We need a lighted china cabinet for the dining room: closed storage below for linen and serving pieces, a glazed display above, and a traditional front whose sides turn back towards the wall. Our dealers' customers want to see their good china, not just store it. Plan on 300 a year. We have a full furniture works with joinery, machining, veneering, turning, metalwork, upholstery and finishing, plus the usual trade suppliers for glass, hardware, castings, plastics and electrical goods.

It has to fit a 1.6 m stretch of wall, stay under 2.2 m high and come no more than 520 mm out from the wall. Skirtings are up to 18 mm thick, wall studs are at 16 in (406 mm) centres, and floors can be 15 mm out of level. Two people deliver it, so no single lift over 70 kg. Dinner plates up to 270 mm must stand on edge at every display level. Each display shelf takes 15 kg and sags no more than 3 mm; every other level takes 20 kg.

Every door opens at least 90 degrees, stays shut by itself and comes open with less than 25 N. Keep dust off the china. The lights plug into an ordinary 120 V two-blade polarised outlet, draw no more than 60 W, and switch on without opening a door. Homes have children, so it mustn't come over when one hangs on an open door.

---

**What the room and the china ask for**

The worst loads are 15 kg on a display shelf with all the plates at its rear, 20 kg on the other levels, and a child on an open door. Delivery and the uneven floor decide the layout as much as the china does.

**Design decisions**

1. **Two cases.** I estimate 46 kg for the buffet and 62 kg for the hutch without its shelves. One tall case would be about 108 kg, far over the 70 kg lift. The hutch therefore stands on the buffet. Two 8 mm dowels locate it, and two M8 bolts hold it down from inside the buffet.

2. **Wings at 15 degrees.** The cases are 400 mm deep. In the hutch each wing spans 345 mm of width, so it sets the end back 345 × tan 15° = 92 mm and leaves an end 308 mm deep. That holds a 44 mm corner post, a 214 mm window and a rear stile. At 22 degrees the end would be 261 mm, with 3 mm left for the stile.

3. **One door width.** All eight doors are 300 mm wide: a centre pair and one on each wing, on both levels. Lower doors are 520 mm high, upper ones 1,026 mm. This brings the width over the crown to 1,432 mm and leaves 84 mm each side in a 1.6 m space, so a hand can reach a switch at the side.

4. **Lipped doors.** A flush door shows every error in the gap round it, eight times over. These lap the case by 5 mm, which hides the gap and holds back dust. The lip is 11.5 mm thick, with 2 mm seats for stock 3/8 in inset hinges: three on an upper door, two on a lower.

**Standing plates on glass**

5. **Three glasses to a shelf.** Light from above has to reach the lower levels, so the shelves are glass. A full-width glass would have to travel in the case: two shelves weigh about 16 kg and would take the hutch to 78 kg. Three loose pieces go in through the centre doors on site. The 624 mm centre glass passes the 594 mm opening when tilted 25 degrees.

6. **8 mm toughened glass.** With all 150 N on the centre glass, taken as a beam on its ends: 5 × 150 × 610³ / (384 × 70,000 × 14,900) = 0.4 mm. The front edge gets no help from the rear ledge, so I allow about 1 mm. 6 mm glass would sag 2.4 times as much, and the 1.5 mm plate groove would leave it only 4.5 mm.

7. **An oak plate rail behind each shelf.** Pins in the posts carry the glass in front; a ledge carries it behind. With plates in the groove, the rail takes about 180 N. Held only at its ends, 1,294 mm apart, it would sag some 30 mm. Thirteen screws through the back, 100 mm apart, hold it up. They also stop it rolling forward. The glass bears on the ledge's front edge, 45 mm from the back: 180 N × 45 mm / 9 mm / 13 = 69 N each, with the plates spread over all three glasses. I estimate 130 N as the lasting limit, to be tested. Seven screws would take 129 N each, too close for loaded glass. But plates on the centre glass alone put about 170 N on the seven screws behind it: 170 × 45 / 9 / 7 = 121 N each, which is also too close. Plates on one wing glass alone put about 155 N on the three screws behind it: 155 × 45 / 9 / 3 = 258 N each, less what the rail's housed end takes, which is too much. Unless the test shows a higher limit, the screws must be set about 30 mm apart before release; ten behind a wing glass would take 78 N each.

8. **Heights.** The shelf tops are at 1,178 and 1,501 mm over a deck at 823 mm. The tightest level has 305 mm under the plate rail above it. The door's cross bars line up with the shelves, so they don't cut across the china.

**Wood that moves, wood that doesn't**

9. Posts, rails, door frames and mouldings are stained, varnished oak. Floors, buffet top and buffet ends are 18 mm oak-veneered plywood, since solid boards that wide would swell against their joints. The hutch's end top rails are plywood too. The 6 mm plywood backs keep the cases square.

10. A lower door's solid panel is 230 mm wide and may move about 2 mm with the seasons. It floats with 2 mm of room at each side, and one brad at the middle of its foot centres it.

**Light, doors and the wall**

11. Two 5 W LED reflector bulbs sit in closed cans above the ceiling. Filament bulbs of 25 W would need vents, and dust would fall through these onto the china. The bulbs are rated for closed fittings, and each can is marked for LED bulbs of 6 W at most. The cans end 20 mm below the crown's top, so they stay hidden. Mirrors behind the shelves throw the light forward. The outlet has no earth, so the fittings are double insulated. The switch is on the cord at the left rear edge, 1,170 mm up.

12. Magnetic catches of 13 N hold the doors. The catch is 233.5 mm from the hinge pin and the knob 280.5 mm, so one catch needs 10.8 N at the knob and two need 21.6 N. A tall upper door gets one at head and foot; a lower door gets one.

13. Two steel brackets, 812 mm apart to meet studs two spacings apart, tie an oak anchor rail to the wall. Fixed in one place, they would meet studs only where the cabinet can be centred on one, and a closed 1.6 m space leaves just 84 mm each way. So each has 17 places on the rail, in a row of pilot holes 24 mm apart, and a 24 mm slot for the wall screw spans the steps: 17 × 24 = 408 mm, more than a stud spacing. The lamp cord crosses the rail between the two rows. The brackets reach across a 20 mm gap for the skirting.

14. Six M8 levellers sit in the plinth, where a flat spanner reaches them. They wind out 17 mm before leaving full thread.

**Making 300 a year**

No moulds or dies pay at this number.

- **Posts, rails, stiles:** sawn and planed, then routed. Grain runs lengthwise and inside corners keep the cutter's radius.
- **Crown, frieze, band, edge and base mouldings:** run in long lengths and mitred. Each has one section for all five sides, a flat back and no undercuts.
- **Plinth:** planed boards, mitred, with routed steps.
- **Plywood panels:** routed from sheet, with tongues measured from the table so that sheet thickness doesn't alter the fit.
- **Raised panels:** routed from glued-up oak, with laser-cut veneer bands let in.
- **Knobs and backplates:** turned brass bar; laser-cut brass sheet, tumbled.
- **Bought:** glass, mirrors, hinges, catches, restraint cords, brush strips, levellers, brackets, screws and electrics.

**Order of assembly**

1. Glue up each three-sided front from posts and rails.
2. Join fronts, ends, panels and rear rails; clamp square.
3. Add mouldings, plinth, cleats and catch blocks.
4. Glue and peg the doors, the lower ones round their panels.
5. Stain and varnish, leaving the plate rails' joints bare. Fit pins, levellers and panes, then glue in the plate rails from behind, as they cover the end panes' rear edges.
6. Fit pulls, brush strips, strikes and catches; hang the doors.
7. Screw on the backs, the upper one with its mirrors; wire and test the lamps.
8. On site, level the buffet, set and bolt down the hutch, screw the brackets to the rail and the studs, and lay in the shelves.

**Check against the brief**

| Target | Result |
|---|---|
| 1.6 m wide | Met: 1,432 mm over the crown |
| 2.2 m high | Met: 1,996 mm, or 2,013 mm with levellers fully out |
| 520 mm from wall | Met: 471 mm, including the 20 mm gap |
| 18 mm skirting | Met: 20 mm gap |
| Studs at 406 mm | Met: each bracket can be set anywhere along 408 mm |
| Floor 15 mm out | Met: 17 mm |
| 70 kg a lift | Met by estimate: 62 and 46 kg; to be weighed |
| 270 mm plates | Met: 305 mm at the tightest level |
| 15 kg a shelf, 3 mm sag | About 1 mm by sum; the plate rail's screws aren't yet shown to hold with all 15 kg on one glass, centre or wing, and are to be tested so |
| 20 kg on other levels | To be tested |
| Doors open 90 degrees | Met: 139 for the centre pairs, 177 for the wings, or about 100 if walls close the 1.6 m at both sides |
| Stay shut, under 25 N | Met without the brush strips: 10.8 N lower, 21.6 N upper; with them, to be measured |
| Dust | Met: lipped doors, 5 mm brushes in the 4 mm gaps between paired doors, and lamp cans without vents |
| 120 V, 60 W | Met: 2 × 5 = 10 W |
| Switch outside | Met, if the left side is kept clear |
| Child on a door | To be tested, hinges and brackets together |

The 4 mm gap between paired doors is my trade: without a stiff meeting strip, either door of a pair opens or shuts first. Left open, it would let in dust. A soft brush strip on the right door's edge fills it and still allows that: its 5 mm pile is pressed by 1 mm. Its drag, on top of the 21.6 N, is to be measured and may be 3.4 N at most. The heat in the closed lamp cans is to be tested. A centre door at full swing also stands over the wing door beside it, which must then wait.

The wall brackets are not optional. Free-standing and empty with all doors open, I estimate that the cabinet tips under a pull of about 135 N at 1.6 m.

design.py (build123d, millimetres) builds the pieces and their assembly, and ends with product, the parts list, where each made piece names the folder of its shop programs. Its other words: bodies: what moves as one, the first standing still; joins: how the copies of a body hold; joints: a tree, each at 0 in the pose drawn; stops: copies that meet at the end of a range; cables: drawn only; order: each copy with the way it comes from, and how far; show: about six seconds of the product at work; slings: cloth or cord fast to two bodies; carries: the load of its use; yearly: how many are made in a year; spec: the ratings, loads, sizes and flows of such a product. Part 1 of 2:

FILE: design.py
import math
from collections import defaultdict, namedtuple
from functools import cache

from build123d import *


# The two cases: half width, then the heights of foot, floor, door head, lid, top, hinges, knobs and shelves
Case = namedtuple("Case", "name half foot sill head lid top hinges knob shelves")
BUFFET = Case("Buffet", 678, 5, 155, 665, 753, 753, (257, 583), 410, (420,))
HUTCH = Case("Hutch", 665, BUFFET.top, 823, 1839, 1900, 1955, (905, 1331, 1757), 1323, (1178, 1501))

# Plan: five sides from left to right, with a post between each two
CANT, RIDGE, DEPTH = 15, 320, 400
SIDES = ("left end", "left wing", "front", "right wing", "right end")
POSTS = {1: "left corner post", 2: "left facet post", 3: "right facet post", 4: "right corner post"}
ENDS = {-1: 0, 1: 4}
HEADINGS = (-90, -CANT, 0, CANT, 90)
MITRES = (0, 45 - CANT / 2, CANT / 2, CANT / 2, 45 - CANT / 2, 0)
FACET_POST, CORNER_POST, SILL_RAIL = 23, 44, 70
BOARD, BACK, BACK_REBATE, LIPPING = 18, 6, 12, 4
FIT, SLACK, INSIDE_R = 0.2, 0.5, 3.5  # play beside and beyond a tongue, and the router's corner
TONGUE, GROOVE, TONGUE_SETBACK, TONGUE_R = 9, 8, 10, 7
REAR = DEPTH - BACK
# Stopped chamfer of the corner posts: depth, distance from the door's end, radius
LAMBS_TONGUE = [(-2, -6), (9, 28, 25), (0, 62, 18), (9, 80, 7), (0, 93, 5), (10, 110, 25)]

# Doors
DOOR_W, DOOR_T, DOOR_GAP, OVERLAP = 300, 19, 4, 5
STILE, TOP_RAIL, BOTTOM_RAIL, STICKING, EDGE_R = 43, 97, 36, 6, 4
INSET, HINGE_SEAT, SEAT_L = 9.5, 2, 54  # the 3/8 x 3/8 in crank of a stock inset hinge, and its seat in the lip
LIP_T = DOOR_T - INSET + HINGE_SEAT  # the lip shuts on the case
LAND, REBATE, TENON, TENON_T = 9, 10, 28, 8
SIGHT = DOOR_W - 2 * STILE
RISE = 48
ARCH = [(92, 0), (74, 30, 40), (20, 37, 45), (0, RISE + 0.5, 4)]  # right half: x, height over the shoulder, radius
FIELD_ARCH = [(73, 0, 12), (58, 28, 26), (16, 35, 35), (0, 44, 3)]
PANEL_T, PANEL_MARGIN, PANEL_COVE = 12, 22, 10
PANEL_ARC, ROOM = 167, 2
PARQUET_W, PARQUET_ANGLE, CROSSES, VENEER = 28, 45, (135, 345), 1
FIELD = PANEL_T - STICKING - TENON_T
PEG_D, PEG_DEEP, PEG_IN, PEGS_TOP, PEG_BOTTOM = 8, 16, 23, (22, 77), 19
BAR_W, BAR_T, BAR_R, BAR_LAP = 11, 6, 2, 6
GLASS, SQUEEZE, KERF, KERF_DEEP, KERF_R, KERF_SHORT, KERF_LONG = 3, 0.6, 2, 3, 10, 190, 810
WINDOW_FOOT, SHOULDER = HUTCH.sill - OVERLAP + BOTTOM_RAIL, HUTCH.head + OVERLAP - TOP_RAIL
WINDOW = SHOULDER + RISE - WINDOW_FOOT
PANEL_CENTRE = BUFFET.head - BUFFET.sill + 2 * OVERLAP - TOP_RAIL + RISE + REBATE - PANEL_ARC
WING, FRONT = DOOR_W - 2 * OVERLAP, 2 * (RIDGE - FACET_POST)
SPANS = (SIGHT, WING, FRONT, WING, SIGHT)
PAIR = (DOOR_W + DOOR_GAP) / 2
BRUSH_W, BRUSH_H = 6, 5  # the strip between paired doors, and its pile before the gap presses it
DOORS = [(1, 0, -1), (2, -PAIR, -1), (2, PAIR, 1), (3, 0, 1)]  # side, middle, hinged edge
STAY_L, STAY_X = 178, 60  # a centre door's restraint cord: from eye to eye, and from the door's middle
PAIR_SWING, WING_SWING = 139, 177  # until the cord is taut, well short of the next knob, or the door lies on the corner post
HAND = {-1: "left", 1: "right"}

# Mouldings: case, height of the lower edge, section as (projection, height, radius)
# Each lies flush with its case's foot or top, or close under one that does
DENTIL = [(5, 0), (5, 7), (8, 7), (8, 20)]
DENTIL_PITCH, DENTIL_GAP, DENTIL_DEEP, NICK, NICK_DEEP = 16, 5, 3, 2.5, 1
MOULDINGS = {
    "Plinth": (BUFFET, BUFFET.foot, [(30, 0), (30, 85, 6), (22, 85), (22, 102, 6), (14, 102), (14, 122, 6)]),
    "Top edge": (BUFFET, 723, [(16, 0), (16, 5), (34, 5, 8), (34, 24, 8), (19, 24, 5), (19, 30)]),
    "Band": (BUFFET, 703, DENTIL),
    "Base moulding": (HUTCH, HUTCH.foot, [(13, 0), (13, 22, 8), (4, 22), (4, 28)]),
    "Crown": (HUTCH, 1934, [(10, 0), (10, 6), (17, 6, 6), (17, 41, 22), (40, 41), (40, 47), (51, 47, 10), (51, 62)]),
    "Frieze": (HUTCH, 1883, [(4, 0), (4, 4), (9, 4, 4), (9, 13, 4), (4, 13), (4, 31), *((out + 1, z + 31) for out, z in DENTIL)]),
}
HEIGHT = max(z + section[-1][1] for _, z, section in MOULDINGS.values())

# Shelves and plate grooves
SHELF_GLASS, PLATE_RAIL = 8, 45
LEDGE, RAIL_TENON, NIB, NIB_X, MIRROR_ROOM = 22, 20, 6, 317, 3
FLUTE_R, FLUTE_DEEP, DECK_FLUTES, GLASS_FLUTE = 4, 3, (305, 340), 1.5
BARS = [z - SHELF_GLASS / 2 - WINDOW_FOOT for z in HUTCH.shelves]

# Fastenings and fittings
DOWEL_D, DOWEL_L, DOWEL_IN_FACE, DOWEL_IN_BASE, DOWEL_LOW, DOWEL_HIGH = 8, 32, 11, 9, 15, 30
PIN_D, PIN_STEM, PIN_PAD, PIN_DEEP = 5, 5.2, 14, 11  # the stem is measured over its ribs
BOLT_D, BOLT_PITCH, BOLT_L, BOLT_HOLE, BOLT_WASHER = 8, 1.25, 50, 10, 1.6  # M8, for the joining bolts and the levellers
NUT_D, NUT_L, NUT_FLANGE = 10.2, 11, 1.5  # the barrel is measured over its ribs
LEVELLER_IN, LEVELLER_OUT, LEVELLER_FOOT, LEVELLER_STEM = 30, 15, 3, 30
SCREW_D, SHORT, LONG, CROWN_SCREW, PILOT, CLEAR = 3, 16, 25, 35, 2.1, 3.4
FIXING_IN, CROWN_FIXING = 40, HEIGHT - 18
BRAD_D, SHORT_BRAD, LONG_BRAD, BRAD_UP, BRAD_SET = 0.6, 12, 25, 3, 1  # 23 gauge
SWITCH_Z, SWITCH_EARS, SWITCH_L, ROCKER_THROW = 1170, 40, 60, 16  # in the cord, outside at the left rear edge
BACK_SCREWS, SIDE_SCREWS = range(-600, 601, 100), (950, SWITCH_Z - SWITCH_EARS, SWITCH_Z + SWITCH_EARS, 1450, 1700)
BRACKET_X, BRACKET_EARS, BRACKET_T, SKIRTING = 406, 12, 2, 20  # for wall studs at 16 in centres
BRACKET_ROW = range(-204, 205, 24)  # pilots about each bracket's middle place, so that it can be set to its stud
CLEAT_L, CLEAT_W, CLEAT_H, LOCATOR_X, LOCATOR_HOLE = 200, 36, 24, 40, 9
KNUCKLE_D, KNUCKLE_L, PIN_OFF = 6, 12.5, 3.5
LEAF, JAMB_SCREWS, JAMB_SCREW_IN, LEAF_SCREWS, LEAF_SCREW_IN = 1.5, 33, 9, 24, 24
KNOB_D, KNOB_L, BACKPLATE_T = 22, 24, 1.2
KNOB_THREAD, KNOB_PITCH, KNOB_TAP, KNOB_HOLE, WASHER_T = 4, 0.7, 11, 4.5, 1  # M4
KNOB = [(7, 0), (7, 2), (4.5, 4, 3), (4.5, 11, 3), (KNOB_D / 2, 15, 3), (KNOB_D / 2, 20, 3), (5.5, KNOB_L, 8)]
BACKPLATE = [(9, 0, 8), (11.5, 26, 30), (6, 47, 8), (6.5, 53, 4), (0, 63, 1)]  # one quarter
CATCH_X, CATCH_Y, CATCH_EARS, CATCH_SET, STRIKE_UP, EAR = 80, 29, 18, 4, 18, 3
BLOCK_L = 80
DOWEL_HOLE, EAR_PILOT, BACK_PILOT = DOWEL_L / 2 + 1, SHORT - EAR + 1, LONG - BACK + 1  # depths of the holes
LAMPS, LAMP_D, LAMP_EARS, LAMP_H = [(-330, 210), (330, 210)], 76, 48, 76
BOX_AT, BOX_EARS, PLUG_AT = (0, 320), 48, (-1460, 560)
CLAMP_X, CLAMP_EARS = {HUTCH.sill: -540, HUTCH.lid: -170}, 11  # the upper one leads the cord over the rail between the brackets' rows
CORE_D = 3.5
CORD_LOOP = [(-1250, 615, 2, 10), (-1040, 620, 2, -20), (-965, 520, 2, -90), (-990, 430, 2, 180), (-1050, 520, 2, 95), (-1035, 635, 7, 65), (-940, 690, 2, 0), (-640, 500, 2, -45)]  # x, y, z, heading

X, Y, Z = Vector(1, 0, 0), Vector(0, 1, 0), Vector(0, 0, 1)
LOW = (Align.CENTER, Align.CENTER, Align.MIN)
HIGH = (Align.CENTER, Align.CENTER, Align.MAX)
BEHIND = (Align.CENTER, Align.MIN, Align.MIN)
UPRIGHT, REARWARD, OVER = Rot(90, 0, 0), Rot(-90, 0, 0), Rot(0, 180, 0)
ROCKER_AT = Pos(0, 9, 9) * REARWARD * Rot(0, 0, 90)
STAY_EYES = Pos(0, BOARD / 2) * OVER, Pos(0, DOOR_T - LIP_T, OVERLAP - STRIKE_UP) * REARWARD  # under the case's rail, and on the door's back


# Places


def corners(case):
    y = (case.half - RIDGE) * math.tan(math.radians(CANT))
    return [(-case.half, DEPTH), (-case.half, y), (-RIDGE, 0), (RIDGE, 0), (case.half, y), (case.half, DEPTH)]


def length(case, i):
    return math.dist(*corners(case)[i:i + 2])


def side(case, i):
    """The left end of a side's outer face: x runs along it, y into the case."""
    return Pos(*corners(case)[i]) * Rot(0, 0, HEADINGS[i])


def opening(case, i):
    """The same, midway between the side's posts."""
    middle = (CORNER_POST if i in (0, 4) else FACET_POST) + SPANS[i] / 2
    return side(case, i) * Pos(middle if i > 1 else length(case, i) - middle, 0)


def on_end(span, end, y, z):
    """A spot in a rail's end joint, looking along the rail."""
    return Pos(end * span / 2, y, z) * Rot(0, -90 * end, 0)


def rail_heights(case, i, kind):
    """A rail's lower and upper edge. The hutch's top rails rise past the posts, to back the whole crown."""
    return {"bottom": (case.sill - SILL_RAIL, WINDOW_FOOT if i in ENDS.values() else case.sill),
            "arch": (SHOULDER, case.head), "top": (case.head, HEIGHT if case is HUTCH else case.top)}[kind]


def rail_dowels(case, i, end):
    arch = [case.head - DOWEL_LOW] * (case is HUTCH and i in ENDS.values())
    heights = (case.sill - SILL_RAIL + DOWEL_LOW, case.sill - DOWEL_HIGH, *arch, case.head + DOWEL_LOW, case.top - DOWEL_HIGH)
    return [on_end(SPANS[i], end, BOARD / 2, z) for z in heights]


def rear_rail_heights(case):
    return (case.lid, case.top) if case is HUTCH else (case.sill - BOARD - SILL_RAIL, case.sill - BOARD)


def rear_dowels(case, end):
    low, high = rear_rail_heights(case)
    return [on_end(2 * (case.half - BOARD), end, REAR - BOARD / 2, z) for z in (low + DOWEL_LOW, high - DOWEL_LOW)]


def face_dowels(case, i):
    """Through a side's bottom rail, into the plinth, the base moulding or the cleat."""
    return ears([Pos(0, 0, case.sill - SILL_RAIL + CLEAT_H / 2) * UPRIGHT], SPANS[i] / 2 - FIXING_IN)


def dowel_out(case, i):
    """How far these stand out of the case."""
    return DOWEL_L - BOARD if case is BUFFET else 0 if i in ENDS.values() else DOWEL_IN_BASE


def crown_screws(i):
    return ears([Pos(0, BOARD, CROWN_FIXING) * REARWARD], SPANS[i] / 2 - FIXING_IN)


def under_cleats(x):
    """Where the cases meet: the bolts at x = 0, the locating dowels beside them."""
    return [opening(HUTCH, i) * Pos(x, BOARD + CLEAT_W / 2) for i in ENDS.values()]


def post_plan(case, j):
    jambs = [(opening(case, i) * Pos(end * SPANS[i] / 2, y)).position for i, end, ys in ((j, -1, (0, BOARD)), (j - 1, 1, (BOARD, 0))) for y in ys]
    return [Vector(corners(case)[j]), *jambs]


def shelf_pins(case, j):
    b, a = post_plan(case, j)[2:4]
    under = (SHELF_GLASS if case is HUTCH else BOARD) + PIN_D / 2
    at = lambda f, z: Plane(a + (b - a) * f + (0, 0, z), x_dir=Z, z_dir=(a - b).cross(Z)).location
    pins = [at(f, z - under) for z in case.shelves for f in ((0.2, 0.8) if j in (2, 3) else (0.5,))]
    if case is HUTCH and j in (2, 3):  # one more stands on edge between two glasses, so that neither swivels out of its bay
        pins += [at(0.5, z - SHELF_GLASS / 2) * Rot(0, 0, 90) for z in case.shelves]
    return pins


def levellers(i):  # under the plinth's front and ends, where a flat spanner reaches them
    return [side(BUFFET, i) * Pos(x, -LEVELLER_OUT, BUFFET.foot) * OVER for x in (LEVELLER_IN, length(BUFFET, i) - LEVELLER_IN)]


def brackets():
    return ears([Pos(0, DEPTH - (BOARD + BACK) / 2, HUTCH.top)], BRACKET_X)


def door_height(case):
    return case.head - case.sill + 2 * OVERLAP


def hinges(case, i, x, hand):
    return [opening(case, i) * Pos(x + hand * (DOOR_W / 2 + PIN_OFF), -LIP_T / 2, z) * Rot(0, 90 + 90 * hand, 0) for z in case.hinges]


def jamb_screws(places):
    return [p * Pos(PIN_OFF + OVERLAP, LIP_T / 2 + JAMB_SCREW_IN, z) * Rot(0, 90, 0) for p in places for z in (-JAMB_SCREWS, JAMB_SCREWS)]


def leaf_screws(case, hand):
    return [Pos(hand * (DOOR_W / 2 - LEAF_SCREW_IN), z + dz - case.sill + OVERLAP, -DOOR_T) * OVER for z in case.hinges for dz in (-LEAF_SCREWS, LEAF_SCREWS)]


def pegs(case):
    return [Pos(s * (DOOR_W / 2 - PEG_IN), y) for s in HAND for y in (PEG_BOTTOM, *(door_height(case) - d for d in PEGS_TOP))]


def pull(case, edge):
    return Pos(edge * (DOOR_W / 2 - PEG_IN), case.knob - case.sill + OVERLAP)


def catches(case):
    return [opening(case, i) * Pos(x - hand * CATCH_X, CATCH_Y) for i, x, hand in DOORS]


def stay(case, x, hand):
    return Pos(x + hand * STAY_X, 0, case.head)


def ears(places, reach):
    return [p * Pos(x, 0) for p in places for x in (-reach, reach)]


def end_window(i):
    return opening(HUTCH, i) * Pos(0, 0, WINDOW_FOOT) * UPRIGHT


def row_screws(level):
    """The back's screws in a panel's rear edge; a plate rail takes them four times as close."""
    return BACK_SCREWS if level in HUTCH.shelves else BACK_SCREWS[::4]


def rear_holes(level):
    """The same, with those of the cord clamps."""
    return [*row_screws(level), *(CLAMP_X[level] + s * CLAMP_EARS for s in HAND if level in CLAMP_X)]


def side_screws(case, end):
    return [(end * (case.half - BOARD + BACK_REBATE / 2), z) for z in SIDE_SCREWS if case is HUTCH]


# Shared features


def outline(points):
    """A face through (x, y) or (x, y, corner radius)."""
    with BuildSketch() as sketch:
        with BuildLine():
            FilletPolyline([p[:2] for p in points], radius=[p[2] if len(p) > 2 else 0 for p in points], close=True)
        make_face()
    return sketch.sketch


def both_halves(points):
    return [*points, *((-x, *rest) for x, *rest in reversed(points) if x)]


def holes(places, d, depth=None):
    with Locations(*places):
        Hole(d / 2, depth)


def countersinks(places, depth):
    with Locations(*places):
        CounterSinkHole(CLEAR / 2, SCREW_D, depth, 90)


def glazing_sides(depth):
    """The middle of each side of a glass rebate, and the length of its kerf."""
    x, y = SIGHT / 2 + REBATE, WINDOW / 2 + REBATE
    return [(Pos(0, WINDOW / 2, -depth) * Rot(0, 0, turn) * Pos(0, x if turn % 180 else y), KERF_LONG if turn % 180 else KERF_SHORT) for turn in range(0, 360, 90)]


@cache
def glass_rebate():  # the room for a pane, with a kerf in each side for the retainer
    with BuildPart() as room:
        with BuildSketch(Pos(0, WINDOW / 2, -LAND)):
            RectangleRounded(SIGHT + 2 * REBATE, WINDOW + 2 * REBATE, INSIDE_R)
        extrude(amount=-DOOR_T)
        for place, run in glazing_sides(LAND + GLASS):
            with BuildSketch(place * Pos(0, KERF_DEEP - KERF_R)):
                SlotCenterToCenter(run, 2 * KERF_R)
            extrude(amount=-KERF)
    return room.part


def panel_groove(level):
    with Locations((0, BOARD - GROOVE, level - BOARD)):
        Box(2 * DEPTH, GROOVE, TONGUE + FIT, align=BEHIND, mode=Mode.SUBTRACT)


def plate_grooves(places, depth):
    with Locations(*((0, y, FLUTE_R - depth) for y in places)):
        Cylinder(FLUTE_R, 2 * HUTCH.half, rotation=(0, 90, 0), mode=Mode.SUBTRACT)


def panel_outline(inset):
    """The floor of a lower door's groove, or the panel's edge inside it."""
    x, r = SIGHT / 2 + REBATE - inset, PANEL_ARC - inset
    y = PANEL_CENTRE + math.sqrt(r * r - x * x)
    with BuildSketch() as sketch:
        with BuildLine():
            Polyline((-x, y), (-x, BOTTOM_RAIL - REBATE), (x, BOTTOM_RAIL - REBATE), (x, y))
            RadiusArc((-x, y), (x, y), r)
        make_face()
    return sketch.sketch


def field_outline():
    x, shoulder = SIGHT / 2 - PANEL_MARGIN, door_height(BUFFET) - TOP_RAIL - PANEL_MARGIN
    return outline(both_halves([(x, BOTTOM_RAIL + PANEL_MARGIN, 2), (x, shoulder, 2), *((u, shoulder + v, r) for u, v, r in FIELD_ARCH)]))


# Case pieces


def make_post(case, j):
    home = Pos(*corners(case)[j], case.foot).inverse()
    with BuildPart() as post:
        with BuildSketch():
            Polygon([p - corners(case)[j] for p in post_plan(case, j)], align=None)
        extrude(amount=case.top - case.foot)
        if j in (1, 4):
            lower = [(d, case.sill - OVERLAP + z - case.foot, *r) for d, z, *r in LAMBS_TONGUE]
            upper = [(d, case.head + OVERLAP - z - case.foot, *r) for d, z, *r in LAMBS_TONGUE]
            with BuildSketch(Rot(0, 0, HEADINGS[j] - MITRES[j] + 90) * UPRIGHT):
                add(outline(lower + upper[::-1]))
            extrude(amount=CORNER_POST, both=True, mode=Mode.SUBTRACT)
            if case is HUTCH:
                add(home * end_window(0 if j == 1 else 4) * glass_rebate(), mode=Mode.SUBTRACT)
        holes([home * opening(case, i) * p for i, end in ((j - 1, 1), (j, -1)) for p in rail_dowels(case, i, end)], DOWEL_D, DOWEL_HOLE)
        holes([home * p for p in jamb_screws(hinges(case, *DOORS[j - 1]))], PILOT, SHORT)
        holes([home * p for p in shelf_pins(case, j)], PIN_D, PIN_DEEP)
    return post.part


def make_rail(case, i, kind):
    low, high = rail_heights(case, i, kind)
    home = Pos(0, 0, -low)
    with BuildPart() as rail:
        Box(SPANS[i], BOARD, high - low, align=BEHIND)
        if kind == "arch":
            with BuildSketch(Plane.XZ):
                add(outline(both_halves(ARCH)))
            extrude(amount=-BOARD, mode=Mode.SUBTRACT)
        else:
            panel_groove((case.lid if kind == "top" else case.sill) - low)
        if i in ENDS.values() and kind != "top":
            add(home * Pos(0, 0, WINDOW_FOOT) * UPRIGHT * glass_rebate(), mode=Mode.SUBTRACT)
        holes([home * p for end in HAND for p in rail_dowels(case, i, end) if low < p.position.Z < high], DOWEL_D, DOWEL_HOLE)
        if kind == "bottom":  # dowel holes through the face
            holes([home * p for p in face_dowels(case, i)], DOWEL_D)
        if kind == "top" and case is HUTCH:  # the crown is screwed on from behind
            countersinks([home * p for p in crown_screws(i)], BOARD)
        if kind == "top" and i == 2:
            holes([home * stay(case, s * PAIR, s) * STAY_EYES[0] for s in HAND], PILOT, SHORT)
    return rail.part


def make_end(case, end):  # the buffet's plywood end, or the rear stile of the hutch's glazed end
    i = ENDS[end]
    home = (opening(case, i) * Pos(0, 0, case.foot)).inverse()
    front, rear = (SIGHT / 2 if case is HUTCH else -SIGHT / 2), DEPTH - opening(case, i).position.Y
    with BuildPart() as board:
        with BuildSketch():
            add(outline([(end * x, y) for x, y in ((front, 0), (rear, 0), (rear, BOARD - BACK_REBATE), (rear - BACK, BOARD - BACK_REBATE), (rear - BACK, BOARD), (front, BOARD))]))
        extrude(amount=case.top - case.foot)
        if case is HUTCH:
            add(home * end_window(i) * glass_rebate(), mode=Mode.SUBTRACT)
            with BuildSketch(Plane.XZ.offset(-BOARD)):  # housings for the plate rails, open to the rear
                with Locations(*((end * rear, z - BOARD / 2 + FIT / 2 - case.foot) for z in case.shelves)):
                    RectangleRounded(2 * (BACK + RAIL_TENON + 2 * INSIDE_R), BOARD + FIT, INSIDE_R)
            extrude(amount=GROOVE, mode=Mode.SUBTRACT)
            holes([home * Pos(x, REAR, z) * REARWARD for x, z in side_screws(case, end)], PILOT, BACK_PILOT)
        else:
            for level in (case.sill, *case.shelves, case.lid):
                panel_groove(level - case.foot)
            holes([Pos(0, 0, -case.foot) * p for p in face_dowels(case, i)], DOWEL_D)
        holes([home * p for p in rear_dowels(case, end)], DOWEL_D, DOWEL_IN_FACE + 1)
        holes([Pos(0, 0, -case.foot) * p for p in rail_dowels(case, i, end if case is HUTCH else -end)], DOWEL_D, DOWEL_HOLE)
    return board.part

def make_panel(case, level):
    """Floor, shelf, top, deck or ceiling: veneered plywood with a barefaced tongue for each rail or end."""
    inner, edge = [], []
    for i, span in enumerate(SPANS):
        x, tip = span / 2 - TONGUE_SETBACK, BOARD - GROOVE + SLACK
        tongue = [] if level in case.shelves and 0 < i < 4 else [(-x, BOARD, TONGUE_R), (-x, tip, 0)]
        points = [(*tuple((opening(case, i) * Pos(u, v)).position)[:2], r) for u, v, r in both_halves([(-span / 2, BOARD, 0), *tongue])]
        inner, edge = inner + [points[0], points[-1]], edge + points
    rear = [(case.half - BOARD, REAR), (BOARD - case.half, REAR)]
    with BuildPart() as panel:
        with BuildSketch(Plane.XY.offset(-BOARD)):
            add(outline(edge[1:-1] + rear))
        extrude(amount=TONGUE)
        with BuildSketch():
            add(outline(inner[1:-1] + rear))
        extrude(amount=TONGUE - BOARD)
        if level == case.sill:
            holes(ears(catches(case), CATCH_EARS), PILOT, EAR_PILOT)
        if level == BUFFET.lid:
            holes(under_cleats(0), BOLT_HOLE)
            holes(under_cleats(LOCATOR_X), DOWEL_D)
        if level == HUTCH.sill:
            plate_grooves(DECK_FLUTES, FLUTE_DEEP)
        if level == HUTCH.lid:
            holes(LAMPS, LAMP_D + 1)
            holes(ears([Pos(*p) for p in LAMPS], LAMP_EARS) + ears([Pos(*BOX_AT)], BOX_EARS), PILOT, EAR_PILOT)
        holes([Pos(x, REAR, -BOARD / 2) * REARWARD for x in rear_holes(level)], PILOT, BACK_PILOT)
    return panel.part


def make_lipping(i):  # on the buffet shelf's edge, between two posts
    with BuildPart() as lipping:
        Box(SPANS[i], LIPPING, BOARD, align=(Align.CENTER, Align.MAX, Align.MAX))
    return lipping.part

def make_plate_rail():
    """Its ledge has a bay for each shelf glass; the nibs between them keep each in its place."""
    x, tip = HUTCH.half - BOARD, HUTCH.half - BOARD + GROOVE - SLACK
    with BuildPart() as rail:
        with BuildSketch():
            add(outline(both_halves([(x, -PLATE_RAIL), (x, -RAIL_TENON, INSIDE_R), (tip, -RAIL_TENON), (tip, 0)])))
        extrude(amount=-BOARD)
        with BuildSketch(Pos(0, -PLATE_RAIL)), GridLocations(2 * NIB_X, 0, 3, 1):
            RectangleRounded(2 * NIB_X - NIB, 2 * LEDGE, INSIDE_R)
        extrude(amount=-SHELF_GLASS, mode=Mode.SUBTRACT)
        holes([Pos(x, 0, -BOARD / 2) * REARWARD for x in BACK_SCREWS], PILOT, BACK_PILOT)
    return rail.part


def make_rear_rail(case):  # under the buffet's floor or over the hutch's ceiling; the back's edge is set against it
    low, high = rear_rail_heights(case)
    home = Pos(0, BOARD - REAR, -low)
    with BuildPart() as rail:
        Box(2 * (case.half - BOARD), BOARD + BACK, high - low, align=BEHIND)
        holes([home * p for end in HAND for p in rear_dowels(case, end)], DOWEL_D, DOWEL_L - DOWEL_IN_FACE + 1)
        if case is HUTCH:
            holes([home * p * Pos(x, 0) for p in brackets() for x in BRACKET_ROW], PILOT, SHORT)
    return rail.part


def make_cleat():  # inside each end of the hutch; it drops over a dowel in the buffet's top and takes a bolt from below
    with BuildPart() as cleat:
        Box(CLEAT_L, CLEAT_W, CLEAT_H, align=BEHIND)
        holes([Pos(0, 0, -HUTCH.foot) * p for p in face_dowels(HUTCH, 0)], DOWEL_D, DOWEL_L - BOARD + 1)
        holes([(0, CLEAT_W / 2)], BOLT_HOLE)
        holes([(LOCATOR_X, CLEAT_W / 2)], LOCATOR_HOLE)
    return cleat.part


def make_catch_block():  # in the angle of top rail and ceiling, for a glazed door's upper catch
    with BuildPart() as block:
        Box(BLOCK_L, 2 * (CATCH_Y - BOARD), HUTCH.lid - BOARD - HUTCH.head, align=LOW)
        holes(ears([Pos()], CATCH_EARS), PILOT, EAR_PILOT)
    return block.part


def make_back(case):
    x, low = case.half - BOARD + BACK_REBATE - SLACK, (case.foot + 1 if case is HUTCH else case.sill - BOARD)
    with BuildPart() as back:
        Box(2 * x, case.lid - low, BACK, align=BEHIND)
        rows = [(x, z - BOARD / 2) for z in (case.sill, *case.shelves, case.lid) for x in rear_holes(z)]
        countersinks([(x, case.lid - z, BACK) for x, z in rows + side_screws(case, -1) + side_screws(case, 1)], BACK)
    return back.part


def notches(name, i):
    """The middles of a dentil strip's notches, spaced evenly about its centre."""
    run = length(MOULDINGS[name][0], i)
    count = int(run / DENTIL_PITCH)
    return [run / 2 + (k - (count - 1) / 2) * DENTIL_PITCH for k in range(count)]


def moulding_section(name):
    points = [(y, z, *r) for z, y, *r in MOULDINGS[name][2]]
    return outline([(0, 0), *points, (points[-1][0], 0)])


def make_moulding(name, i):
    """One mitred length, lying on its back."""
    case, foot, section = MOULDINGS[name]
    run, height, reach = length(case, i), section[-1][1], 60
    left, right = (reach * math.tan(math.radians(m)) for m in MITRES[i:i + 2])
    home = (side(case, i) * Pos(0, 0, foot) * UPRIGHT).inverse()
    with BuildPart() as moulding:
        with BuildSketch(Plane.YZ.offset(-reach)):
            add(moulding_section(name))
        extrude(amount=run + 2 * reach)
        with BuildSketch(Plane.XZ):
            Polygon((0, 0), (run, 0), (run + right, reach), (-left, reach), align=None)
        extrude(amount=-height, mode=Mode.INTERSECT)
        if name in ("Band", "Frieze"):
            (step, base), (_, step_y), (tooth, _) = section[-4:-1]
            with Locations(*((x, (base + height) / 2, tooth) for x in notches(name, i))):
                Box(DENTIL_GAP, height - base, DENTIL_DEEP, align=HIGH, mode=Mode.SUBTRACT)
            with BuildSketch(Plane.XY.offset(step)):  # the row of pearls is nicked, not embossed
                with Locations(*((x + s * DENTIL_PITCH / 4, base) for x in notches(name, i) for s in HAND)):
                    SlotOverall(2 * (step_y - base - 1), NICK, rotation=90)
            extrude(amount=-NICK_DEEP, mode=Mode.SUBTRACT)
        if foot == case.foot and dowel_out(case, i):  # holes for dowels, levellers and screws
            holes([home * opening(case, i) * p for p in face_dowels(case, i)], DOWEL_D, dowel_out(case, i) + 1)
        if name == "Plinth" and i % 2 == 0:
            holes([home * p for p in levellers(i)], BOLT_HOLE, LEVELLER_STEM + 1)
        if name == "Crown":
            holes([home * opening(case, i) * p for p in crown_screws(i)], PILOT, CROWN_SCREW + 1)
    return moulding.part


# Door pieces: x across, y up from the door's foot, the face at z = 0


@cache
def door_frame(case):
    """A door's frame as glued up; stiles and rails are parted from it."""
    height = door_height(case)
    with BuildPart() as frame:
        with Locations((0, height / 2)):
            Box(DOOR_W, height, LIP_T, align=HIGH)
            fillet(frame.edges().group_by(Axis.Z)[-1], EDGE_R)
            Box(DOOR_W - 2 * INSET, height - 2 * INSET, DOOR_T, align=HIGH)
        with BuildSketch(Pos(0, height - TOP_RAIL)):
            add(outline(both_halves([(SIGHT / 2, BOTTOM_RAIL + TOP_RAIL - height), (SIGHT / 2, 0), *ARCH])))
        extrude(amount=-DOOR_T, mode=Mode.SUBTRACT)
        chamfer(frame.faces().sort_by(Axis.Z)[-1].inner_wires()[0].edges(), STICKING)
        if case is HUTCH:
            add(Pos(0, BOTTOM_RAIL) * glass_rebate(), mode=Mode.SUBTRACT)
            with Locations((0, BOTTOM_RAIL + WINDOW / 2, -STICKING - TENON_T)):
                Box(SIGHT + 2 * REBATE, WINDOW + 2 * REBATE, DOOR_T, align=HIGH, mode=Mode.SUBTRACT)
            with BuildSketch(Pos(0, BOTTOM_RAIL, -LAND)):  # seats for the ends of the bars
                with Locations(*((0, y) for y in BARS)):
                    RectangleRounded(SIGHT + 2 * REBATE, BAR_W + FIT, INSIDE_R)
                with Locations((0, WINDOW / 2)):
                    RectangleRounded(BAR_W + FIT, WINDOW + 2 * REBATE, INSIDE_R)
            extrude(amount=BAR_T, mode=Mode.SUBTRACT)
        else:
            with BuildSketch(Plane.XY.offset(-LAND)):
                add(panel_outline(0))
            extrude(amount=LAND - STICKING - TENON_T, mode=Mode.SUBTRACT)
        holes(pegs(case), PEG_D, PEG_DEEP)
    return frame.part


def rail_room(case, upper):
    """What a rail takes of the frame: coped over the sticking, with a tenon at each end."""
    x, cheek = SIGHT / 2, -STICKING - TENON_T
    back = x + (REBATE if case is HUTCH else 0)
    with BuildPart() as room:
        with BuildSketch(Plane.XZ.offset(TOP_RAIL - door_height(case) if upper else -BOTTOM_RAIL)):
            add(outline(both_halves([(back, -DOOR_T), (back, cheek), (x + TENON, cheek), (x + TENON, -STICKING), (x, -STICKING), (x + STICKING, 0)])))
        extrude(amount=-TOP_RAIL if upper else BOTTOM_RAIL)
    return room.part


def make_door_rail(case, upper):
    """Drilled for a door of either hand."""
    with BuildPart() as rail:
        add(door_frame(case))
        add(rail_room(case, upper), mode=Mode.INTERSECT)
        if case is BUFFET:  # the groove runs out through the tenons
            with BuildSketch(Pos(0, PANEL_CENTRE if upper else BOTTOM_RAIL, -LAND)):
                Circle(PANEL_ARC) if upper else Rectangle(DOOR_W, 2 * REBATE)
            extrude(amount=LAND - STICKING - TENON_T, mode=Mode.SUBTRACT)
        fittings = [CATCH_X] * (case is HUTCH or not upper) + [STAY_X] * upper
        holes([(s * x, door_height(case) - STRIKE_UP if upper else STRIKE_UP, -DOOR_T) for x in fittings for s in HAND], PILOT, SHORT)
        if upper:
            holes([leaf_screws(case, s)[-1] for s in HAND], PILOT, SHORT)
    return rail.part


def make_stile(case, edge, hinged):
    with BuildPart() as stile:
        add(door_frame(case))
        split(bisect_by=Plane.YZ, keep=Keep.TOP if edge > 0 else Keep.BOTTOM)
        add([rail_room(case, False), rail_room(case, True)], mode=Mode.SUBTRACT)
        with BuildSketch(Plane.YZ):  # open mortises
            for y, width in ((0, BOTTOM_RAIL), (door_height(case), TOP_RAIL)):
                with Locations((y, -STICKING - TENON_T / 2)):
                    SlotCenterToCenter(2 * width, TENON_T)
        extrude(amount=edge * (SIGHT / 2 + TENON + SLACK), mode=Mode.SUBTRACT)
        if hinged:
            with BuildSketch(Pos(edge * DOOR_W / 2, OVERLAP - case.sill, -LIP_T)), Locations(*((0, z) for z in case.hinges)):
                RectangleRounded(2 * INSET, SEAT_L, INSIDE_R)
            extrude(amount=HINGE_SEAT, mode=Mode.SUBTRACT)
            holes(leaf_screws(case, edge), PILOT, SHORT)
        else:
            holes([pull(case, edge)], KNOB_HOLE)
    return stile.part


def make_raised_panel():  # two oak boards glued edge to edge, drawn as one
    """It floats in the frame's groove. The field is trenched for two crosses of parquet."""
    back = FIELD - PANEL_T
    with BuildPart() as panel:
        with BuildSketch(Plane.XY.offset(back)):
            add(panel_outline(ROOM))
        extrude(amount=-back - LAND - FIT)
        with BuildSketch(Plane.XY.offset(back)):
            add(field_outline())
        extrude(amount=DOOR_T)
        fillet(panel.faces().filter_by(Axis.Z).sort_by(Axis.Z)[1].inner_wires()[0].edges(), PANEL_COVE)
        split(bisect_by=Plane.XY.offset(FIELD), keep=Keep.BOTTOM)
        with BuildSketch(Plane.XY.offset(FIELD)), Locations(*(Pos(0, y) * Rot(0, 0, s * PARQUET_ANGLE) for y in CROSSES for s in HAND)):
            Rectangle(DOOR_W, PARQUET_W)
        extrude(amount=-VENEER, mode=Mode.SUBTRACT)
    return panel.part


def make_parquet(cross, rising):
    """The right arm of a cross: oak veneer with the grain along it, mitred at the middle and ending with the field."""
    half = PARQUET_W / 2
    with BuildPart() as band:
        with BuildSketch():
            Polygon((0, 0), (half, -half), (SIGHT, -half), (SIGHT, half), (half, half), align=None)
            add(Rot(0, 0, -rising * PARQUET_ANGLE) * Pos(0, -CROSSES[cross]) * field_outline(), mode=Mode.INTERSECT)
        extrude(amount=VENEER / 2, both=True)
    return band.part


def make_bar(upright):
    """A grille bar, halved where it crosses another."""
    with BuildPart() as bar:
        Box((WINDOW if upright else SIGHT) + 2 * BAR_LAP, BAR_W, BAR_T, align=LOW)
        fillet(bar.edges().filter_by(Axis.X).group_by(Axis.Z)[-1], BAR_R)
        with Locations([(y - WINDOW / 2, 0, BAR_T) for y in BARS] if upright else (0, 0)):
            Box(BAR_W + FIT, BAR_W, BAR_T, mode=Mode.SUBTRACT)
    return bar.part


def make_peg():
    with BuildPart() as peg:
        Cylinder((PEG_D - 0.1) / 2, PEG_DEEP + 1, align=LOW)
    return peg.part


def make_knob():
    with BuildPart() as knob:
        with BuildSketch(Plane.XZ):
            add(outline([(0, 0), *KNOB, (0, KNOB_L)]))
        revolve()
        holes([(0, 0)], KNOB_THREAD, KNOB_TAP)
        holes([(0, 0)], KNOB_THREAD - KNOB_PITCH, KNOB_TAP + 3)
    return knob.part


def make_backplate():
    half = both_halves(BACKPLATE)[:-1]
    with BuildPart() as plate:
        extrude(outline(half + [(-x, -y, r) for x, y, r in half]), BACKPLATE_T)
        holes([(0, 0)], KNOB_HOLE)
    return plate.part


# Bought parts


def turned(profile):
    with BuildPart() as part:
        with BuildSketch(Plane.XZ):
            add(outline([(0, profile[0][1]), *profile, (0, profile[-1][1])]))
        revolve()
    return part.part


def make_wood_screw(run):
    return turned([(0.1, -run), (SCREW_D / 2, 3.6 - run), (SCREW_D / 2, -SCREW_D / 2), (SCREW_D, 0)])


def make_knob_screw():
    return turned([(2, -30), (2, 0), (4, 0), (4, 1.4), (2.45, 3.1)])


def make_washer(bore, outer, thickness):
    with BuildPart() as washer:
        Cylinder(outer / 2, thickness, align=LOW)
        holes([(0, 0)], bore)
    return washer.part


def make_joining_bolt():
    return turned([(BOLT_D / 2, -BOLT_L), (BOLT_D / 2, 0), (6.5, 0), (6.5, BOLT_D)])


def make_tee_nut():
    with BuildPart() as nut:
        add(turned([(NUT_D / 2, -NUT_L), (NUT_D / 2, 0), (11, 0), (11, NUT_FLANGE)]))
        holes([(0, 0)], BOLT_D)
    return nut.part


def make_brad(run):
    return turned([(BRAD_D / 2, -run), (BRAD_D / 2, 0)])


def make_dowel():
    r, z = (DOWEL_D - 0.1) / 2, DOWEL_L / 2
    return turned([(r - 1, -z), (r, 1 - z), (r, z - 1), (r - 1, z)])


def make_shelf_pin():
    with BuildPart() as pin:
        Cylinder(PIN_STEM / 2, PIN_DEEP - 1, align=HIGH)
        Box(PIN_D, 9, PIN_PAD, align=LOW)
    return pin.part


def make_leveller():
    with BuildPart() as leveller:
        with BuildSketch():
            RegularPolygon(19 / 2, 6, major_radius=False)
        extrude(amount=LEVELLER_FOOT)
        Cylinder(BOLT_D / 2, LEVELLER_STEM, align=HIGH)
    return leveller.part


def make_wall_bracket():  # it reaches over the skirting's gap; the screw for the wall is the installer's
    wall = (BOARD + BACK) / 2 + SKIRTING
    with BuildPart() as bracket:
        with BuildSketch(Plane.YZ):
            add(outline([(-10, 0), (wall, 0, 2 * BRACKET_T), (wall, 35), (wall - BRACKET_T, 35), (wall - BRACKET_T, BRACKET_T, BRACKET_T), (-10, BRACKET_T)]))
        extrude(amount=20, both=True)
        countersinks(ears([Pos(0, 0, BRACKET_T)], BRACKET_EARS), BRACKET_T)
        with BuildSketch(Pos(0, wall, 20) * UPRIGHT):  # the slot spans one step of the rail's pilots
            SlotCenterToCenter(2 * BRACKET_EARS, 5.5)
        extrude(amount=BRACKET_T, both=True, mode=Mode.SUBTRACT)
    return bracket.part


def make_restraint():
    """A steel cord with an eye at each end; it lies in a loop behind the shut door."""
    top, end = ((eye * Pos(0, 0, LEAF / 2)).position for eye in STAY_EYES)
    x, radii = 12, (4, 23, 23, 23, 4)
    loop = (STAY_L - 2 * x + (top - end).dot(Y + Z) + (2 - math.pi / 2) * sum(radii)) / 4
    with BuildPart() as restraint:
        with BuildLine():
            FilletPolyline(top, top + X * x, (x, end.Y + loop, top.Z), (x, end.Y + loop, top.Z - loop), (x, end.Y, top.Z - loop), end + X * x, end, radius=radii)
        with BuildSketch(Plane(top, z_dir=X)):
            Circle(0.6)
        sweep()
        with Locations(*STAY_EYES):
            Cylinder(4.5, LEAF, align=LOW)
        countersinks([eye * Pos(0, 0, LEAF) for eye in STAY_EYES], LEAF)
    return restraint.part


def make_frame_leaf():
    """The fixed half of a finial hinge for lipped doors; it wraps round the post's edge."""
    face, jamb, r = LIP_T / 2, PIN_OFF + OVERLAP, KNUCKLE_D / 2
    with BuildPart() as leaf:
        add(turned([(1.5, 0), (1.5, KNUCKLE_L), (r, KNUCKLE_L), (r, 26), (1.5, 27.5), (3.2, 31, 3), (0.6, 37)]))
        with BuildSketch(Plane.XY.offset(KNUCKLE_L)):
            Polygon((0, 0), (r, 0), (r, face - LEAF), (jamb + LEAF, face - LEAF), (jamb + LEAF, face), (0, face), align=None)
        extrude(amount=KNUCKLE_L)
        with Locations((jamb, face)):
            Box(LEAF, 15, JAMB_SCREWS + 5, align=Align.MIN)
        mirror(about=Plane.XY)
        countersinks([p * Pos(0, 0, LEAF) for p in jamb_screws([Pos()])], LEAF)
    return leaf.part


def make_door_leaf():
    """The moving half, cranked round the lip to the door's back."""
    lip, wall, back, r = LIP_T / 2 - HINGE_SEAT, PIN_OFF + INSET, DOOR_T - LIP_T / 2, KNUCKLE_D / 2
    x = PIN_OFF + LEAF_SCREW_IN
    with BuildPart() as leaf:
        with BuildSketch():
            Polygon((0, 0), (r, 0), (r, lip), (wall, lip), (wall, back), (x, back), (x, back + LEAF), (wall - LEAF, back + LEAF), (wall - LEAF, lip + LEAF), (0, lip + LEAF), align=None)
            Circle(r)
            Circle(1.55, mode=Mode.SUBTRACT)
        extrude(amount=KNUCKLE_L - 0.05, both=True)
        with Locations((x, back + LEAF / 2)):
            Box(13, LEAF, 2 * LEAF_SCREWS + 10)
        countersinks([Pos(x, back + LEAF, s * LEAF_SCREWS) * REARWARD for s in HAND], LEAF)
    return leaf.part


def eared_box(width, depth, height, reach):
    """The housing of a bought unit, with a screw ear at each side."""
    with BuildPart() as box:
        Box(width, depth, height, align=LOW)
        Box(2 * reach + 12, 14, EAR, align=LOW)
        countersinks(ears([Pos(0, 0, EAR)], reach), EAR)
    return box.part


def make_catch():
    """Its ears are slotted, so that it is set to the shut door."""
    with BuildPart() as catch:
        add(eared_box(26, 14, 16, CATCH_EARS))
        with Locations((0, DOOR_T - LIP_T + LEAF - CATCH_Y)):
            Box(26, 14, 16, align=BEHIND)
        for width, depth, taper in ((CLEAR, EAR, 0), (2 * SCREW_D, SCREW_D / 2, 45)):
            with BuildSketch(*ears([Pos(0, 0, EAR) * OVER], CATCH_EARS)):
                SlotCenterToCenter(CATCH_SET, width, rotation=90)
            extrude(amount=depth, taper=taper, mode=Mode.SUBTRACT)
    return catch.part


def make_strike():
    with BuildPart() as strike:
        Box(30, 16, LEAF, align=LOW)
        countersinks([(0, 0, LEAF)], LEAF)
    return strike.part


def make_brush(case):  # on the right door's edge in a pair, drawn as pressed by the left door
    with BuildPart() as brush:
        with Locations((-DOOR_W / 2, 0, -LIP_T)):
            Box(DOOR_GAP - FIT, door_height(case), BRUSH_W, align=(Align.MAX, Align.MIN, Align.MIN))
    return brush.part


def make_pane():
    with BuildPart() as pane:
        with Locations((0, WINDOW / 2, -LAND)):
            Box(SIGHT + 2 * (REBATE - ROOM), WINDOW + 2 * (REBATE - ROOM), GLASS, align=HIGH)
    return pane.part


def make_retainer():  # soft strip round the pane's edge and back, with a fin in each kerf
    # its four lengths are drawn as one frame
    with BuildPart() as strip:
        with BuildSketch(Pos(0, WINDOW / 2, -LAND)):
            RectangleRounded(SIGHT + 2 * REBATE, WINDOW + 2 * REBATE, INSIDE_R)
            Rectangle(SIGHT + 6, WINDOW + 6, mode=Mode.SUBTRACT)
        extrude(amount=-GLASS - 5)
        add(Pos(0, 0, SQUEEZE) * make_pane(), mode=Mode.SUBTRACT)
        for place, run in glazing_sides(LAND + GLASS):
            with Locations(place):
                Box(run, 2 * (KERF_DEEP - 1), KERF, align=HIGH)
    return strip.part

def make_shelf_glass(hand):
    """The centre glass, or the left (-1) or right (1) one, with a plate groove near its rear edge."""
    rear, y, gap = REAR - PLATE_RAIL + LEDGE - ROOM, BOARD + ROOM, NIB / 2 + ROOM
    plan = both_halves([(FRONT / 2 - 1, y), (NIB_X - gap, y + 2), (NIB_X - gap, rear)])
    if hand:
        b, a = post_plan(HUTCH, 4)[2:4]
        plan = [(hand * u, v) for u, v in ((NIB_X + gap, y + 3), (a.X - 1, a.Y + 3), (b.X - ROOM, b.Y + ROOM), (b.X - ROOM, rear), (NIB_X + gap, rear))]
    with BuildPart() as glass:
        extrude(outline(plan), SHELF_GLASS, dir=-Z)
        plate_grooves(DECK_FLUTES[-1:], GLASS_FLUTE)
    return glass.part


def mirror_heights(k):
    levels = (HUTCH.sill, *HUTCH.shelves, HUTCH.lid)
    return levels[k] + MIRROR_ROOM, levels[k + 1] - BOARD - MIRROR_ROOM


def make_mirror(k):
    low, high = mirror_heights(k)
    with BuildPart() as glass:
        Box(2 * (HUTCH.half - BOARD - MIRROR_ROOM), GLASS, high - low, align=BEHIND)
    return glass.part


def make_lamp_can():
    r = LAMP_D / 2
    with BuildPart() as can:
        add(turned([(r, -BOARD - 2), (r, 0), (LAMP_EARS + 7, 0), (LAMP_EARS + 7, EAR), (r, EAR), (r, 45), (16, 52), (16, LAMP_H)]))
        add(turned([(r - 2, -BOARD - 2), (r - 2, 43), (8.5, 43), (8.5, 60)]), mode=Mode.SUBTRACT)  # E17 holder
        countersinks(ears([Pos(0, 0, EAR)], LAMP_EARS), EAR)
    return can.part


def make_bulb():
    return turned([(10, -6), (23, 2, 8), (10, 32), (8.5, 42), (8.5, 60)])


def make_switch():
    with BuildPart() as switch:
        add(eared_box(SWITCH_L, 24, 18, SWITCH_EARS))
        with Locations(ROCKER_AT * Pos(0, 0, 3)):
            Box(12.2, 22, 8, align=HIGH, mode=Mode.SUBTRACT)
        holes([ROCKER_AT * Rot(0, 90, 0)], 2.1, 9)
    return switch.part


def make_rocker():
    with BuildPart() as rocker:
        with BuildSketch(Plane.YZ):
            Polygon((-9, -5), (0, -4), (9, -2.5), (9, 8), (0, 5), (-9, 4), align=None)
        extrude(amount=6, both=True)
        Cylinder(1, 17, rotation=(0, 90, 0))
    return rocker.part


def make_cord_clamp():
    with BuildPart() as clamp:
        add(eared_box(12, 14, 6, CLAMP_EARS))
        Box(2 * CORE_D, 14, CORE_D - 0.4, align=LOW, mode=Mode.SUBTRACT)
    return clamp.part

def make_plug():
    with BuildPart() as plug:
        Box(36, 24, 14, align=LOW)
        fillet(plug.edges().filter_by(Axis.X), 3)
        for y, width in ((-6.35, 6.35), (6.35, 7.9)):  # NEMA 1-15P, polarised
            with Locations((-26, y, 7)):
                Box(16, 1.5, width)
    return plug.part


# Assembly: every copy is placed at the step at which it goes in

places, joins, bodies, joints, stops, slings = defaultdict(list), [], {"case": []}, [], [], []


def put(steps, piece, spots, way=Z, travel=60, **fixed):
    """Copies of a piece go in together, each joined to the copies named, as in glue=[...]."""
    names = [f"{piece}-{len(places[piece]) + k + 1}" for k in range(len(spots))]
    places[piece] += spots
    steps.append({"put": names, "path": way} if isinstance(way, list) else {"put": names, "from": way, "travel": travel})
    joins.extend([a, b, how] for how, others in fixed.items() for a in names for b in others)
    return names


def put_group(steps, name, group, way, travel=100):
    steps += [{"group": name, "steps": group}, {"put": ["@" + name], "from": way, "travel": travel}]


def members(steps):
    return [copy for step in steps for copy in (members(step["steps"]) if "group" in step else step["put"]) if copy[0] != "@"]


def glue(first, second):
    joins.extend([a, b, "glue"] for a in first for b in second)


def screw(steps, spots, through, piece="Short screw", travel=30):
    return put(steps, piece, [p * Pos(0, 0, through) for p in spots], Plane(spots[0]).z_dir, travel)


def rail_name(case, i, kind):
    part = SIDES[i].split()[-1]
    return f"{case.name} {part} top rail" if kind == "top" else f"{part.title()} {kind} rail"


def build_rails(steps, case, i, end, post):
    """Dowels, a side's rails and their further dowels go onto the post at that end."""
    at = opening(case, i)
    way, rails = Plane(at).x_dir * -end, []
    near = put(steps, "Dowel", [at * p for p in rail_dowels(case, i, end)], way, glue=post)
    for kind in ("bottom", "arch", "top") if i in ENDS.values() else ("bottom", "top"):
        rails += put(steps, rail_name(case, i, kind), [at * Pos(0, 0, rail_heights(case, i, kind)[0])], way, glue=post + rails[1:])
    far = put(steps, "Dowel", [at * p for p in rail_dowels(case, i, -end)], way)
    glue(rails[:1], near[:2] + far[:2])
    glue(rails[1:-1], near[2:-2] + far[2:-2])
    glue(rails[-1:], near[-2:] + far[-2:])
    return rails, far


def build_carcase(case):
    steps, front, rails = [], [], {}
    home = lambda j: [Pos(*corners(case)[j], case.foot)]
    posts = {2: put(front, f"{case.name} {POSTS[2]}", home(2))}
    for i, end, start, j in ((2, -1, 2, 3), (3, -1, 3, 4), (1, 1, 2, 1)):
        rails[i], dowels = build_rails(front, case, i, end, posts[start])
        posts[j] = put(front, f"{case.name} {POSTS[j]}", home(j), Plane(opening(case, i)).x_dir * -end, glue=rails[i] + dowels)
    right, ends = [], []
    for group, i, end, j in ((steps, 0, -1, 1), (right, 4, 1, 4)):
        at = opening(case, i)
        board = put(group, f"{case.name} {HAND[end]} {'rear stile' if case is HUTCH else 'end'}", [at * Pos(0, 0, case.foot)])
        if case is HUTCH:
            rails[i], dowels = build_rails(group, case, i, end, board)
        else:
            rails[i], dowels = board, put(group, "Dowel", [at * p for p in rail_dowels(case, i, -end)], -Y, glue=board)
        glue(posts[j], rails[i] + dowels)
        ends.append(board)
    panels = [put(steps, piece, [Pos(0, 0, level)], X, glue=[pair[k] for pair in rails.values()])
              for piece, level, k in zip(("Deck", "Ceiling") if case is HUTCH else ("Floor", "Top"), (case.sill, case.lid), (0, -1))]
    if case is BUFFET:
        shelf = put(steps, "Buffet shelf", [Pos(0, 0, z) for z in case.shelves], X, glue=ends[0] + ends[1])
    near, far = ([p * Pos(0, 0, DOWEL_L / 2 - DOWEL_IN_FACE) for p in rear_dowels(case, end)] for end in HAND)
    dowels = put(steps, "Dowel", near, X, glue=ends[0])
    rail = put(steps, "Anchor rail" if case is HUTCH else "Rear rail", [Pos(0, REAR - BOARD, rear_rail_heights(case)[0])], X, glue=dowels + panels[case is HUTCH])
    put(steps, "Dowel", far, X, glue=rail + ends[1])
    put_group(steps, f"{case.name} right side", right, X)
    put_group(steps, f"{case.name} front frame", front, -Y, 200)
    if case is HUTCH:
        for (i, _, _), spot in zip(DOORS, catches(case)):
            put(steps, "Catch block", [Pos(0, 0, case.head) * spot], Y, DEPTH, glue=rails[i][-1:] + panels[1])
    else:
        for i in (1, 2, 3):
            at = opening(case, i) * Pos(0, BOARD, case.shelves[0])
            put(steps, "Front lipping" if i == 2 else "Wing lipping", [at], -Plane(at).y_dir, glue=shelf)
    for i in range(len(SIDES)):
        fit_mouldings(steps, case, i, rails[i])
    for j, post in sorted(posts.items()):
        spots = shelf_pins(case, j)
        put(steps, f"{case.name} shelf pin", spots, Plane(spots[0]).z_dir, 30, press=post)
    if case is BUFFET:
        for i in (0, 2, 4):
            put(steps, "Tee nut", levellers(i), -Z, press=[f"Plinth {SIDES[i]}-1"])
            screw(steps, levellers(i), case.foot - LEVELLER_FOOT, "Leveller", 50)
        put(steps, "Dowel", [p * Pos(0, 0, case.lid - BOARD + DOWEL_L / 2) for p in under_cleats(LOCATOR_X)], glue=panels[1])
    return steps


def fit_mouldings(steps, case, i, rails):  # the mitres are glued too; only the rail is listed
    at = opening(case, i)
    out = -Plane(at).y_dir
    dowels = put(steps, "Dowel", [at * p * Pos(0, 0, dowel_out(case, i) - DOWEL_L / 2) for p in face_dowels(case, i)], out, glue=rails[:1])
    if not dowel_out(case, i):
        group = []
        cleat = put(group, "Cleat", [at * Pos(0, BOARD, case.foot)], glue=rails[:1] + dowels)
        put(group, "Tee nut", [at * Pos(0, BOARD + CLEAT_W / 2, case.foot + CLEAT_H)], press=cleat)
        steps += [{"group": f"{SIDES[i]} cleat", "steps": group}, {"put": [f"@{SIDES[i]} cleat"], "path": [out * -20, -Z * 60]}]
        dowels = []
    for name, (owner, z, section) in MOULDINGS.items():
        if owner is not case:
            continue
        put(steps, f"{name} {SIDES[i]}", [side(case, i) * Pos(0, 0, z) * UPRIGHT], out, glue=rails[:1] + dowels if z == case.foot else rails[-1:])
        if name == "Crown":
            screw(steps, [at * p for p in crown_screws(i)], 0, "Crown screw", 50)
        elif z > case.foot:  # brads through its lowest step hold a light moulding while the glue sets
            spots = ears([at * Pos(0, BRAD_SET - section[0][0], z + BRAD_UP) * UPRIGHT], SPANS[i] / 2 - FIXING_IN)
            put(steps, "Long brad" if name == "Top edge" else "Short brad", spots, out)


def glaze(steps, at):
    inward = -Plane(at).z_dir
    return put(steps, "Pane", [at], inward, 20) + put(steps, "Retainer", [at], inward, 20)


def build_panel(at):
    """A raised panel with its parquet. A left arm is a right one turned over."""
    steps, (low, high) = [], (Pos(0, y) for y in CROSSES)
    panel = put(steps, "Raised panel", [at])
    for piece, cross, rising in (("foot", low, -1), ("side", low, 1), ("side", high * Rot(180, 0, 0), 1), ("head", high, 1)):
        for turn in (Pos(), OVER):
            put(steps, f"Parquet {piece} band", [at * Pos(0, 0, FIELD - VENEER / 2) * turn * cross * Rot(0, 0, rising * PARQUET_ANGLE)], Plane(at).z_dir, 10, glue=panel)
    return steps
